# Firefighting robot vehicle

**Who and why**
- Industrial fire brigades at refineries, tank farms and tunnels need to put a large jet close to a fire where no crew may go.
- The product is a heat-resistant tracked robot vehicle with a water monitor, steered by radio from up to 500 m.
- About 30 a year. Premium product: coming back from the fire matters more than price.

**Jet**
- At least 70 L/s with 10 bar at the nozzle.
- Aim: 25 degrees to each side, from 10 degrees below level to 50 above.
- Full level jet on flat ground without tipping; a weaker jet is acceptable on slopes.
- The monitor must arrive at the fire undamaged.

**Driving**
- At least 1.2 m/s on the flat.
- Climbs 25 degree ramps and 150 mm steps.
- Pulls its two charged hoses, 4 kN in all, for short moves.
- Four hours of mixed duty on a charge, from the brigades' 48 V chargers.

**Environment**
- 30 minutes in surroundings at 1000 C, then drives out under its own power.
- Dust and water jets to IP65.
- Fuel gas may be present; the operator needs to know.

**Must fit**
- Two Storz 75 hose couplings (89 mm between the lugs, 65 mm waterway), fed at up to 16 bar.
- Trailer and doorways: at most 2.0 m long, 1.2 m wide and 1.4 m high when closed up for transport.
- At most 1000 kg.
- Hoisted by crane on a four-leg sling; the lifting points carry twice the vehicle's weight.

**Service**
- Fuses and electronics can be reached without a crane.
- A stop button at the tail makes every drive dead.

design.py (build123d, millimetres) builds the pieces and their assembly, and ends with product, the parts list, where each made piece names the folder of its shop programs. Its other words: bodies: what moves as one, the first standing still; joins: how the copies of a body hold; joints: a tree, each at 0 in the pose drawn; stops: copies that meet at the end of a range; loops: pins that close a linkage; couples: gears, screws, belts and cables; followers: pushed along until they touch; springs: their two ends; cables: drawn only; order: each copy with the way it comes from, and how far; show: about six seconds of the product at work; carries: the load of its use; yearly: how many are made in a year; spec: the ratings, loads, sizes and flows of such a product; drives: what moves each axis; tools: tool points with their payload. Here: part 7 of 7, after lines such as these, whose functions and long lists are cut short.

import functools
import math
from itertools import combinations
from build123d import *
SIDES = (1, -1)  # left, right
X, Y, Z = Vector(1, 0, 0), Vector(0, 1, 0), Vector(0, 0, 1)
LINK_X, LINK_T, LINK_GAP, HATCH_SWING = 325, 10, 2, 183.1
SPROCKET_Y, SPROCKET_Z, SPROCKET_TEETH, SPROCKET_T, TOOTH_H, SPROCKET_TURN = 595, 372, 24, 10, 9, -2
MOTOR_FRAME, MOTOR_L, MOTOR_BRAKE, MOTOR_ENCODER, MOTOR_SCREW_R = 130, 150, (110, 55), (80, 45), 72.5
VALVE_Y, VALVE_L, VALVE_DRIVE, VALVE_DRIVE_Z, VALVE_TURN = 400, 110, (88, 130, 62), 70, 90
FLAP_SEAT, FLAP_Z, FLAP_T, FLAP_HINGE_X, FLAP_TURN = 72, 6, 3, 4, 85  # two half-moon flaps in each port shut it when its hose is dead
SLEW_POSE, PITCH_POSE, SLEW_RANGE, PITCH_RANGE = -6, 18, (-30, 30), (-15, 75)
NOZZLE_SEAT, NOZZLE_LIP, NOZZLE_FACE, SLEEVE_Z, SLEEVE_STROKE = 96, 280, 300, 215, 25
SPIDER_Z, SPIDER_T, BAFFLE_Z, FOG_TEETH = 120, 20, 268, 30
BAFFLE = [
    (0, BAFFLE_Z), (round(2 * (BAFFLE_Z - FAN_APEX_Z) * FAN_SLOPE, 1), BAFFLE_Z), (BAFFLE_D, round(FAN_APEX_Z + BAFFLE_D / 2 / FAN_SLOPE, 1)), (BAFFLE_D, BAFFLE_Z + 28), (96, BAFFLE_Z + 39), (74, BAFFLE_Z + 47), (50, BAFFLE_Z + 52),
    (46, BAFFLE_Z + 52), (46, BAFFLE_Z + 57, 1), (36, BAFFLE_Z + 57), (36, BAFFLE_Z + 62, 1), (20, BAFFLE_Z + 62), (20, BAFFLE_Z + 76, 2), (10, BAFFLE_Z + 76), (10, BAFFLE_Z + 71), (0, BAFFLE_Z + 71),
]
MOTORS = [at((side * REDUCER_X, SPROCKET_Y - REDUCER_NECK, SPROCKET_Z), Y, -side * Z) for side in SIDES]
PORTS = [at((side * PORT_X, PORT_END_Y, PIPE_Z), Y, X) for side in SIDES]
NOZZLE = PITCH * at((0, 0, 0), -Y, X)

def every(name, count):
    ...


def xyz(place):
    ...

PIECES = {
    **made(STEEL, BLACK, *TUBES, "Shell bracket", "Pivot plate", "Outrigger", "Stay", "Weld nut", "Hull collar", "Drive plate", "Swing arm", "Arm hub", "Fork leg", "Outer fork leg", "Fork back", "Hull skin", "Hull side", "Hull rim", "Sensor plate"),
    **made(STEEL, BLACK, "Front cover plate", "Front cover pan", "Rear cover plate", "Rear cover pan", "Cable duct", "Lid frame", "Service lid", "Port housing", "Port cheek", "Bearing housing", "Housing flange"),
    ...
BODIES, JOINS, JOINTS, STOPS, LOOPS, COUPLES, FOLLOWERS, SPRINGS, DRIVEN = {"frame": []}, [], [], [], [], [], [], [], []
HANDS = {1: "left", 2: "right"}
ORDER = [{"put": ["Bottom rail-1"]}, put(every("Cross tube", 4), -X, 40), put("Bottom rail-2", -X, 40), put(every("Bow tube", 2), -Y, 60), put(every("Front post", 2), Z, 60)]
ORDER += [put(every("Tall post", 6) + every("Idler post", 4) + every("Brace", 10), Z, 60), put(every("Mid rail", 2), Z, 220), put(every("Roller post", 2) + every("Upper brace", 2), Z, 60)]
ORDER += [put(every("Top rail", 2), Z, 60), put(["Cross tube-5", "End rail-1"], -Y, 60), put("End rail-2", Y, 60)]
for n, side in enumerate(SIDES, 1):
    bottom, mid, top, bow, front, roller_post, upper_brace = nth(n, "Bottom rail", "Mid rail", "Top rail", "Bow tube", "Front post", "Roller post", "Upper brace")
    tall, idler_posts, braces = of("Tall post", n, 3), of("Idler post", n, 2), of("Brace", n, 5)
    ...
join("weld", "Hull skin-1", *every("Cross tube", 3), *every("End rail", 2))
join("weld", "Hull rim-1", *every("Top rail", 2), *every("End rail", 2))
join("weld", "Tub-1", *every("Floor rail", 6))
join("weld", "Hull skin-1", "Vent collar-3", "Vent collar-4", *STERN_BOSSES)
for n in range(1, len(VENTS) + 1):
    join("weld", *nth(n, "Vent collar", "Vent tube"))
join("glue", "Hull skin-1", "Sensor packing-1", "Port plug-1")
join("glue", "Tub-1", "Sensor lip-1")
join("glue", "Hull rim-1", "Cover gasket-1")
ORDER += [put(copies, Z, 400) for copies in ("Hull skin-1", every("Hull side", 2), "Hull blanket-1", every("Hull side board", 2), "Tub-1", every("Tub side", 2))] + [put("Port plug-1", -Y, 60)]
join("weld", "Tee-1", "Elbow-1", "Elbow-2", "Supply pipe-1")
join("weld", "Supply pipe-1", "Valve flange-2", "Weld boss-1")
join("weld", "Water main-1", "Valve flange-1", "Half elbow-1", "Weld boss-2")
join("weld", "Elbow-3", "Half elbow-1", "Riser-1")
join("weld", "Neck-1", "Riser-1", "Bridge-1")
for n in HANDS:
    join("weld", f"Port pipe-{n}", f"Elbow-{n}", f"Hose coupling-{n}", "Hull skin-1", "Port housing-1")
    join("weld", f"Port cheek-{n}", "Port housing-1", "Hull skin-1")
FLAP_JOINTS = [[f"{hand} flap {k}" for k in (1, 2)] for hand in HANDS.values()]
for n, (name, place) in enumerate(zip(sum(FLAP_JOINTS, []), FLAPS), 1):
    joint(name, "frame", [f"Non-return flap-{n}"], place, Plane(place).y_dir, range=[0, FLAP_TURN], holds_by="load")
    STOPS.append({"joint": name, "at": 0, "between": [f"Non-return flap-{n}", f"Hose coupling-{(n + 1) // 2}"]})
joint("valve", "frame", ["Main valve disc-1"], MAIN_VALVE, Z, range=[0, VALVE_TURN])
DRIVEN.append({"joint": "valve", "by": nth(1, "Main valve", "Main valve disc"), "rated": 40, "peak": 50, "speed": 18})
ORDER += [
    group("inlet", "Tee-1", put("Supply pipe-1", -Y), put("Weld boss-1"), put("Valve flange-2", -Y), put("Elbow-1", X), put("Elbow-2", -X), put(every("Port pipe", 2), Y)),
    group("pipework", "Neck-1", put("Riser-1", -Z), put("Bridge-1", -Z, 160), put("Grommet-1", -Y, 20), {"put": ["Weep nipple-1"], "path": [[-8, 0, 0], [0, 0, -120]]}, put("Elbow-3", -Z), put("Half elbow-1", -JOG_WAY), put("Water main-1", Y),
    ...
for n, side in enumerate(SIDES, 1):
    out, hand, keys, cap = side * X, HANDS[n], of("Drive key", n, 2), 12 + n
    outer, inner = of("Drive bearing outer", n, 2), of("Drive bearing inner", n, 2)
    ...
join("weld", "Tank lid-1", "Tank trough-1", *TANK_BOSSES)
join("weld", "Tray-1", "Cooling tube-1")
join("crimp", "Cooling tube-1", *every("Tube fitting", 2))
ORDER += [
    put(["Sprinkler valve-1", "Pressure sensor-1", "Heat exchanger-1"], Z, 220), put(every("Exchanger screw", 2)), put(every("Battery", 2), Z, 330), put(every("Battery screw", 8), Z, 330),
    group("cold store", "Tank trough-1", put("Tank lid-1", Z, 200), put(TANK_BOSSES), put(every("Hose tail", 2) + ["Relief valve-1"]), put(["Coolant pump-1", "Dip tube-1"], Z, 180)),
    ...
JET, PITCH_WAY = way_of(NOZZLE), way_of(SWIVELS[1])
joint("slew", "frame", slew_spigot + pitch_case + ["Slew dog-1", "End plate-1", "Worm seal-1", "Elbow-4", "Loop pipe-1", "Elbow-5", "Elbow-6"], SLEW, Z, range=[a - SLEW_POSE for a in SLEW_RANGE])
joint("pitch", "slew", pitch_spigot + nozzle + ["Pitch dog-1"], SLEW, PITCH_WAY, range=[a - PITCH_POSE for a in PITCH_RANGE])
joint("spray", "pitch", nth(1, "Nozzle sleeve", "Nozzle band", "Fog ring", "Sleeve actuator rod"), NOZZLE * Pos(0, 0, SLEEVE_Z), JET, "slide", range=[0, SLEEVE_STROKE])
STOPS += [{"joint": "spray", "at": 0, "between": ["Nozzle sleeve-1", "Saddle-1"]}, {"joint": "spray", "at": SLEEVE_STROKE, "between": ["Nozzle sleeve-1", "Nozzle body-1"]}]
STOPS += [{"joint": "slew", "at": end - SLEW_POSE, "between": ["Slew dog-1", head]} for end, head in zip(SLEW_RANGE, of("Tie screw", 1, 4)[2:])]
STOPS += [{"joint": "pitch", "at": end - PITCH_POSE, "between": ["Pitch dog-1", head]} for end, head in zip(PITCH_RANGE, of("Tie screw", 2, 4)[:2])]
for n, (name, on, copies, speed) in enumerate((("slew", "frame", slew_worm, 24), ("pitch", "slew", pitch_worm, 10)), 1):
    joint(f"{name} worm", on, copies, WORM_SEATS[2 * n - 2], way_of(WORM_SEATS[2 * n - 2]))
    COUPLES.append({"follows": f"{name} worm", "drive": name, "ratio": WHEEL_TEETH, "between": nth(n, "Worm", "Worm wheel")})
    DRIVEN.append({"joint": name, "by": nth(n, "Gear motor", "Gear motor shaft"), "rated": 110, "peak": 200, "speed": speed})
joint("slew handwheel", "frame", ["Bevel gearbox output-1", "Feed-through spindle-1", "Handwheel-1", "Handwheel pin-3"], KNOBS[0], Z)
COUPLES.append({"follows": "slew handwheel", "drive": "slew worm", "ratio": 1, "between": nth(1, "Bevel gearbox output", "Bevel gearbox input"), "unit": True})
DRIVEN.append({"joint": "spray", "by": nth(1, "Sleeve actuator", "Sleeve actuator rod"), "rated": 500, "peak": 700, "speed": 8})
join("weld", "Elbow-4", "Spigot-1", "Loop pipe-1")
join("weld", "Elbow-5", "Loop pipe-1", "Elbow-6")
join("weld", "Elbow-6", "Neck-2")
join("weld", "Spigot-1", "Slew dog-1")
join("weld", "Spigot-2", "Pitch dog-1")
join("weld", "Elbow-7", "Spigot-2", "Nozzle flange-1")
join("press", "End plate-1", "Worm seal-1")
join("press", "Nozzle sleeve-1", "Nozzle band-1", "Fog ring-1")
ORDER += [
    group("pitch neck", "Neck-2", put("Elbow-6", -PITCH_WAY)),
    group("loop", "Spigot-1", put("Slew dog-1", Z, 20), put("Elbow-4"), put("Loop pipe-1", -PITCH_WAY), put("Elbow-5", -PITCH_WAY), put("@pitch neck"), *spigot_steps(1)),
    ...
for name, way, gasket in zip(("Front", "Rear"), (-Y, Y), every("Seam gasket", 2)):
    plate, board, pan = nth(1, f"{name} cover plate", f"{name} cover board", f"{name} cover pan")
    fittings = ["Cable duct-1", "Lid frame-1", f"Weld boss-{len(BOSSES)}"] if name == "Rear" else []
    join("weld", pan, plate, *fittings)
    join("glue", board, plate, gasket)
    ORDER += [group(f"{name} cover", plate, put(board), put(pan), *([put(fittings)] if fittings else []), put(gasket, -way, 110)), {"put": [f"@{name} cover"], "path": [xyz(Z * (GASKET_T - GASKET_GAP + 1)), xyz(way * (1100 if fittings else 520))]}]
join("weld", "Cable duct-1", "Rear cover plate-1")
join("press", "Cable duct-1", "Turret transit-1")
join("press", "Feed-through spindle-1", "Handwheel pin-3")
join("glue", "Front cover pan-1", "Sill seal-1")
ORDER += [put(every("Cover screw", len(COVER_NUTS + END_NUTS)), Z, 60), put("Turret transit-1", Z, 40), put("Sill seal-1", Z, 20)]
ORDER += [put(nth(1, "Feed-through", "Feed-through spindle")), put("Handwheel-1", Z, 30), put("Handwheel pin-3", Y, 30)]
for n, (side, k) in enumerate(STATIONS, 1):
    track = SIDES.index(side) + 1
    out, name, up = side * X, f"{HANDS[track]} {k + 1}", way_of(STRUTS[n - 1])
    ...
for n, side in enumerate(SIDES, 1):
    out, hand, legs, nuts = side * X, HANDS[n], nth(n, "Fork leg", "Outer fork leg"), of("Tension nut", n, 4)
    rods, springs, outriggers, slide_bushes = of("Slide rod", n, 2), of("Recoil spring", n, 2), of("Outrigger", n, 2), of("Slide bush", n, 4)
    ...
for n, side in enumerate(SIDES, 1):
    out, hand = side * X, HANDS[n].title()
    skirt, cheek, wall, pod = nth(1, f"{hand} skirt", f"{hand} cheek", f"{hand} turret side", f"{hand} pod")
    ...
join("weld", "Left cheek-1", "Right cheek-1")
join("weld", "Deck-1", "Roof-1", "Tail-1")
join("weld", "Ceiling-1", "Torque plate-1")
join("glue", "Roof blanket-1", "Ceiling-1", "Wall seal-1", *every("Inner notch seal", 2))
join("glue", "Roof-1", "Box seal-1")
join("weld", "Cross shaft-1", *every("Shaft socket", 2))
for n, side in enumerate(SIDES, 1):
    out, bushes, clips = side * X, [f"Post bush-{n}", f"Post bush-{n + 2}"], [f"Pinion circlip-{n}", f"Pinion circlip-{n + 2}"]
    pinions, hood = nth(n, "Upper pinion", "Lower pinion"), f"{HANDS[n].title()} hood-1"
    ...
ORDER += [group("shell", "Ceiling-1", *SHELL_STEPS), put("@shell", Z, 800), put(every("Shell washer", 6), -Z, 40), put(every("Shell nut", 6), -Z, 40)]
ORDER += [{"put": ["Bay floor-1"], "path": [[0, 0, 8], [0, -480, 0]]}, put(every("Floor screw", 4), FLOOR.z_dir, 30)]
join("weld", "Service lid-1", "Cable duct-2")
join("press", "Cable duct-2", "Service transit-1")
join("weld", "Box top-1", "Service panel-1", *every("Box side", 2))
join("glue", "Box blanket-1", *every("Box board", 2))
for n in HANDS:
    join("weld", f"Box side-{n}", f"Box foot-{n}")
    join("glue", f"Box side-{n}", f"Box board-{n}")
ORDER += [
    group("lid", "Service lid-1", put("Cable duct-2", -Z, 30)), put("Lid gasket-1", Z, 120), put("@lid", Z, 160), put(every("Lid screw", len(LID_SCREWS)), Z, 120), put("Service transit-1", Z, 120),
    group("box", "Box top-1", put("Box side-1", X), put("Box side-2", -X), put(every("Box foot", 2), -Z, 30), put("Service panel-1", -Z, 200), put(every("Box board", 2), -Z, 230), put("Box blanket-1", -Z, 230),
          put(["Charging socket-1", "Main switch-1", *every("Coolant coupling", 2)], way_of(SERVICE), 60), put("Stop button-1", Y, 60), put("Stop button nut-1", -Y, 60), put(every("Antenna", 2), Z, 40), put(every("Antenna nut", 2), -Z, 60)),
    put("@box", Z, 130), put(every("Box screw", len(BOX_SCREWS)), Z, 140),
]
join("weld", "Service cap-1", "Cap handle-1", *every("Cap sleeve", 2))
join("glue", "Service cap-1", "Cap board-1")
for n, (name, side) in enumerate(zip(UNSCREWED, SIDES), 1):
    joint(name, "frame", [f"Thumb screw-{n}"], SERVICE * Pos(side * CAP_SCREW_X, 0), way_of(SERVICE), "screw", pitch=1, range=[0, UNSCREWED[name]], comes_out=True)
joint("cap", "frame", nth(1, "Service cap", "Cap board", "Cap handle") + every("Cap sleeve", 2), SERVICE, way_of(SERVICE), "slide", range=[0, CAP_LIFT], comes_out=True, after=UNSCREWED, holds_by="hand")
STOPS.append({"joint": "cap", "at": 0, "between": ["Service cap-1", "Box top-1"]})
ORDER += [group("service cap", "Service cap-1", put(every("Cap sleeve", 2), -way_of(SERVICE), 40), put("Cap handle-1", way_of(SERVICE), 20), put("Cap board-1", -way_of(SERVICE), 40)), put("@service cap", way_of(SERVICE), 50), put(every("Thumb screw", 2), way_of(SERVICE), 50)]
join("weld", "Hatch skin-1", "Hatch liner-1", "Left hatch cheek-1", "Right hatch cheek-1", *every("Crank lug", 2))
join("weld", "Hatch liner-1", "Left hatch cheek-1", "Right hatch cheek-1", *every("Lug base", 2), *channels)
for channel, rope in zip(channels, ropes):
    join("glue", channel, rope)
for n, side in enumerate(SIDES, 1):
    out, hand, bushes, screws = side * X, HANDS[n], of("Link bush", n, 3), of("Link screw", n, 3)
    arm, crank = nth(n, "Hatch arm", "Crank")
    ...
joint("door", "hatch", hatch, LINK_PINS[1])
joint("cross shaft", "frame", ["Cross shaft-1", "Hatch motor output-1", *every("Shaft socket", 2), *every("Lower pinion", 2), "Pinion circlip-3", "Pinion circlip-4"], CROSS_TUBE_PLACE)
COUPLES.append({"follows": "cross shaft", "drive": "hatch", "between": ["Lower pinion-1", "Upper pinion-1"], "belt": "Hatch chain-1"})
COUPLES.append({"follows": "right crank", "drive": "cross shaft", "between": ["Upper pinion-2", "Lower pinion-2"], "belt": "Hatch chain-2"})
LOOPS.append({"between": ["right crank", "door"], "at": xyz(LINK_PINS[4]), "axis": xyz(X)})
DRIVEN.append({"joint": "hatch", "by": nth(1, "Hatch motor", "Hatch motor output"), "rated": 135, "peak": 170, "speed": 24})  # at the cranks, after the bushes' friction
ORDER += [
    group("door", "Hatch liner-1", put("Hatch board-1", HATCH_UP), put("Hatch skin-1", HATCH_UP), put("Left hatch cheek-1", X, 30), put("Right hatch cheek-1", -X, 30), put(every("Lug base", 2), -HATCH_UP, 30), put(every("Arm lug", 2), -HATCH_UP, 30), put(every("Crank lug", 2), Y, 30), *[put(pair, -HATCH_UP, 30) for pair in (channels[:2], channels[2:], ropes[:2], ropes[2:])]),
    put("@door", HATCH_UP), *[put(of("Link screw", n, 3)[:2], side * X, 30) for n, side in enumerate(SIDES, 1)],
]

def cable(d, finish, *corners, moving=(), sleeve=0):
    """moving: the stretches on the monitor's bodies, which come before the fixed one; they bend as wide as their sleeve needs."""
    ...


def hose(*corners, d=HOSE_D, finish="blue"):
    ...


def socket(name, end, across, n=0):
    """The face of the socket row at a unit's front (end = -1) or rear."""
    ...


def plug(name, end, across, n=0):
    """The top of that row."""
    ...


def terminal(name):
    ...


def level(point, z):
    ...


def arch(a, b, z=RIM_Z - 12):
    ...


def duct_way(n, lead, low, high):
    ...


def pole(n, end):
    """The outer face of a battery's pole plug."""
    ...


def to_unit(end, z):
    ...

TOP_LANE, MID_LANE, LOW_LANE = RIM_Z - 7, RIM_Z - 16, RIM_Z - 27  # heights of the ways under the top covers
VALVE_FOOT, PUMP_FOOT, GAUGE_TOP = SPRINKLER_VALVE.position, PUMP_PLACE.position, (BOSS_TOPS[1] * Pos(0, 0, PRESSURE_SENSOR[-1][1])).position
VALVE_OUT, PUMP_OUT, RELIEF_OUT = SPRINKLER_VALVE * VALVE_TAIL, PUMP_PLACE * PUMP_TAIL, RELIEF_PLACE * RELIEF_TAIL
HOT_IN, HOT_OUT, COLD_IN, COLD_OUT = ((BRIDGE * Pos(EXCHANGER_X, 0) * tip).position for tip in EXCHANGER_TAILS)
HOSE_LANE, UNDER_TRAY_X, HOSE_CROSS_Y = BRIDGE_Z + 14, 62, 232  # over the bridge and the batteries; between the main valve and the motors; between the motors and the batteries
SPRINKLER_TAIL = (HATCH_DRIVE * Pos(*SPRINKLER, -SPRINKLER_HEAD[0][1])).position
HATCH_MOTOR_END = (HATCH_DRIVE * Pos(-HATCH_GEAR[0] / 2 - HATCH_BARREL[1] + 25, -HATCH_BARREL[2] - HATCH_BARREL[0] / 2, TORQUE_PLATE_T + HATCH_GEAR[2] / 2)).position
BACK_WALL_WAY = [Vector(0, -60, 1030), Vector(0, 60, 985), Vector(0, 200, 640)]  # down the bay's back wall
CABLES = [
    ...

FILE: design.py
    # hatch motor; the sprinkler, whose water passes the exchanger first
    cable(7, "black", HATCH_MOTOR_END, HATCH_MOTOR_END - Z * 30, (250, -200, 1010), *[p + X * 250 for p in BACK_WALL_WAY], (-150, 60, 640), *duct_way(0, "hatch motor", MID_LANE, 640), *to_unit(plug("Axis driver", -1, 0), MID_LANE)),
    hose(VALVE_OUT, VALVE_OUT * Pos(0, 0, 50), (-UNDER_TRAY_X, 300, VALVE_FOOT.Z + 15), (0, 190, VALVE_FOOT.Z + 15), (0, 80, 505), (205, 60, 505), (205, COLD_IN.Y, COLD_IN.Z), COLD_IN, finish="black"),
    hose(SPRINKLER_TAIL, SPRINKLER_TAIL + X * 80, (265, -250, 1040), *[p + X * 265 + Z * 10 for p in BACK_WALL_WAY], (-100, 0, 650), *duct_way(0, "sprinkler", COLD_OUT.Z, 650), (-80, 20, COLD_OUT.Z), (228, 20, COLD_OUT.Z), (228, COLD_OUT.Y, COLD_OUT.Z), COLD_OUT, finish="black"),
]
for n, side in enumerate(SIDES):
    plus, minus, phases = (socket("Servo driver", -1, side * across, n) for across in (-40, 40, 0))
    contactor, brake, encoder = socket("Contactor", -1, side * 12), (MOTORS[n] * Pos(0, MOTOR_BRAKE[0] / 2 + 6, -MOTOR_L - MOTOR_BRAKE[1] / 2)).position, (MOTORS[n] * Pos(0, MOTOR_ENCODER[0] / 2 + 10, -MOTOR_L - MOTOR_BRAKE[1] - 25)).position
    CABLES += [
        cable(11, "red", contactor, contactor - Y * 40, plus - Y * 53, plus),
        cable(11, "black", pole(0, 1) + X * side * 7, pole(0, 1) + Vector(side * 7, 40, 0), minus - Y * 70, minus),
        *[cable(8, "orange", *[p + X * side * core for p in (phases, phases - Y * 30, Vector(side * 105, 270, 470))], brake + Vector(0, -70, 10 + core), brake + Vector(0, -18, 10 + core)) for core in (-10, 0, 10)],
        cable(5, "green", encoder, encoder - X * side * 35, level(encoder - X * side * 35, MID_LANE), *to_unit(plug("Servo driver", -1, side * -20, n), MID_LANE)),
        cable(4, "black", terminal(f"{HANDS[n + 1]} brake"), level(terminal(f"{HANDS[n + 1]} brake"), TOP_LANE), (brake.X, 320, TOP_LANE), level(Vector(brake.X, 320), SPROCKET_Z + 28)),
        cable(5, "grey", *arch(plug("Controller", -1, side * 10 - 10), plug("Servo driver", 1, 0, n), TOP_LANE)),
    ]

product = {
    "name": "Heat-resistant tracked firefighting robot",
    "yearly": 30,
    "pieces": PIECES,
    "bodies": BODIES,
    "joins": JOINS,
    "joints": JOINTS,
    "stops": STOPS,
    "loops": LOOPS,
    "couples": COUPLES,
    "followers": FOLLOWERS,
    "springs": SPRINGS,
    "drives": DRIVEN,
    "cables": CABLES,
    "tools": [{"on": "Baffle-1", "at": xyz(NOZZLE * Pos(0, 0, BAFFLE[-3][1])), "payload_kg": 2}],  # the water in the nozzle
    "order": ORDER,
    "show": [
        {"move": {"left track": 180, "right track": 180}, "seconds": 1},
        {"move": {"slew": 32, "pitch": 25, "valve": VALVE_TURN}, "seconds": 1},
        {"move": {"slew": -20, "pitch": 5, "spray": SLEEVE_STROKE}, "seconds": 1.5},
        {"move": {"slew": -SLEW_POSE, "pitch": PITCH_RANGE[0] - PITCH_POSE, "spray": 0, "valve": 0}, "seconds": 1},
        {"move": {"hatch": HATCH_SWING}, "seconds": 2},
    ],
    "carries": [{"on": ["Nozzle flange-1"], "newtons": 3600, "way": xyz(-JET)}, {"on": every("Hose coupling", 2), "newtons": 4000, "way": xyz(Y)}],  # the jet's reaction; two hoses in tow
    "spec": {
        "grams": 800000, "size": [1750, 1100, None], "volts": 48, "ip": 65, "run_hours": 4,
        # From either port to the nozzle's throat; beyond it the water leaves through the ring gap round the baffle
        "flows": [
            {"of": "water", "bar": 10, "in": xyz(port * Pos(20, 0, 20)), "out": xyz(NOZZLE * Pos(30, 0, BAFFLE_Z - 20)), "open": {"valve": VALVE_TURN, **flaps}, "shut": {"valve": 0, **flaps}, "bore": 25}
            for port, flaps in zip(PORTS, (dict.fromkeys(names, FLAP_TURN) for names in FLAP_JOINTS))
        ],
        "loads": [{"on": lug, "newtons": 4000, "way": xyz(Z)} for lug in every("Front lug", 2) + every("Rear lug", 2)],  # hoisted by all four eyes, at twice its weight
    },
}
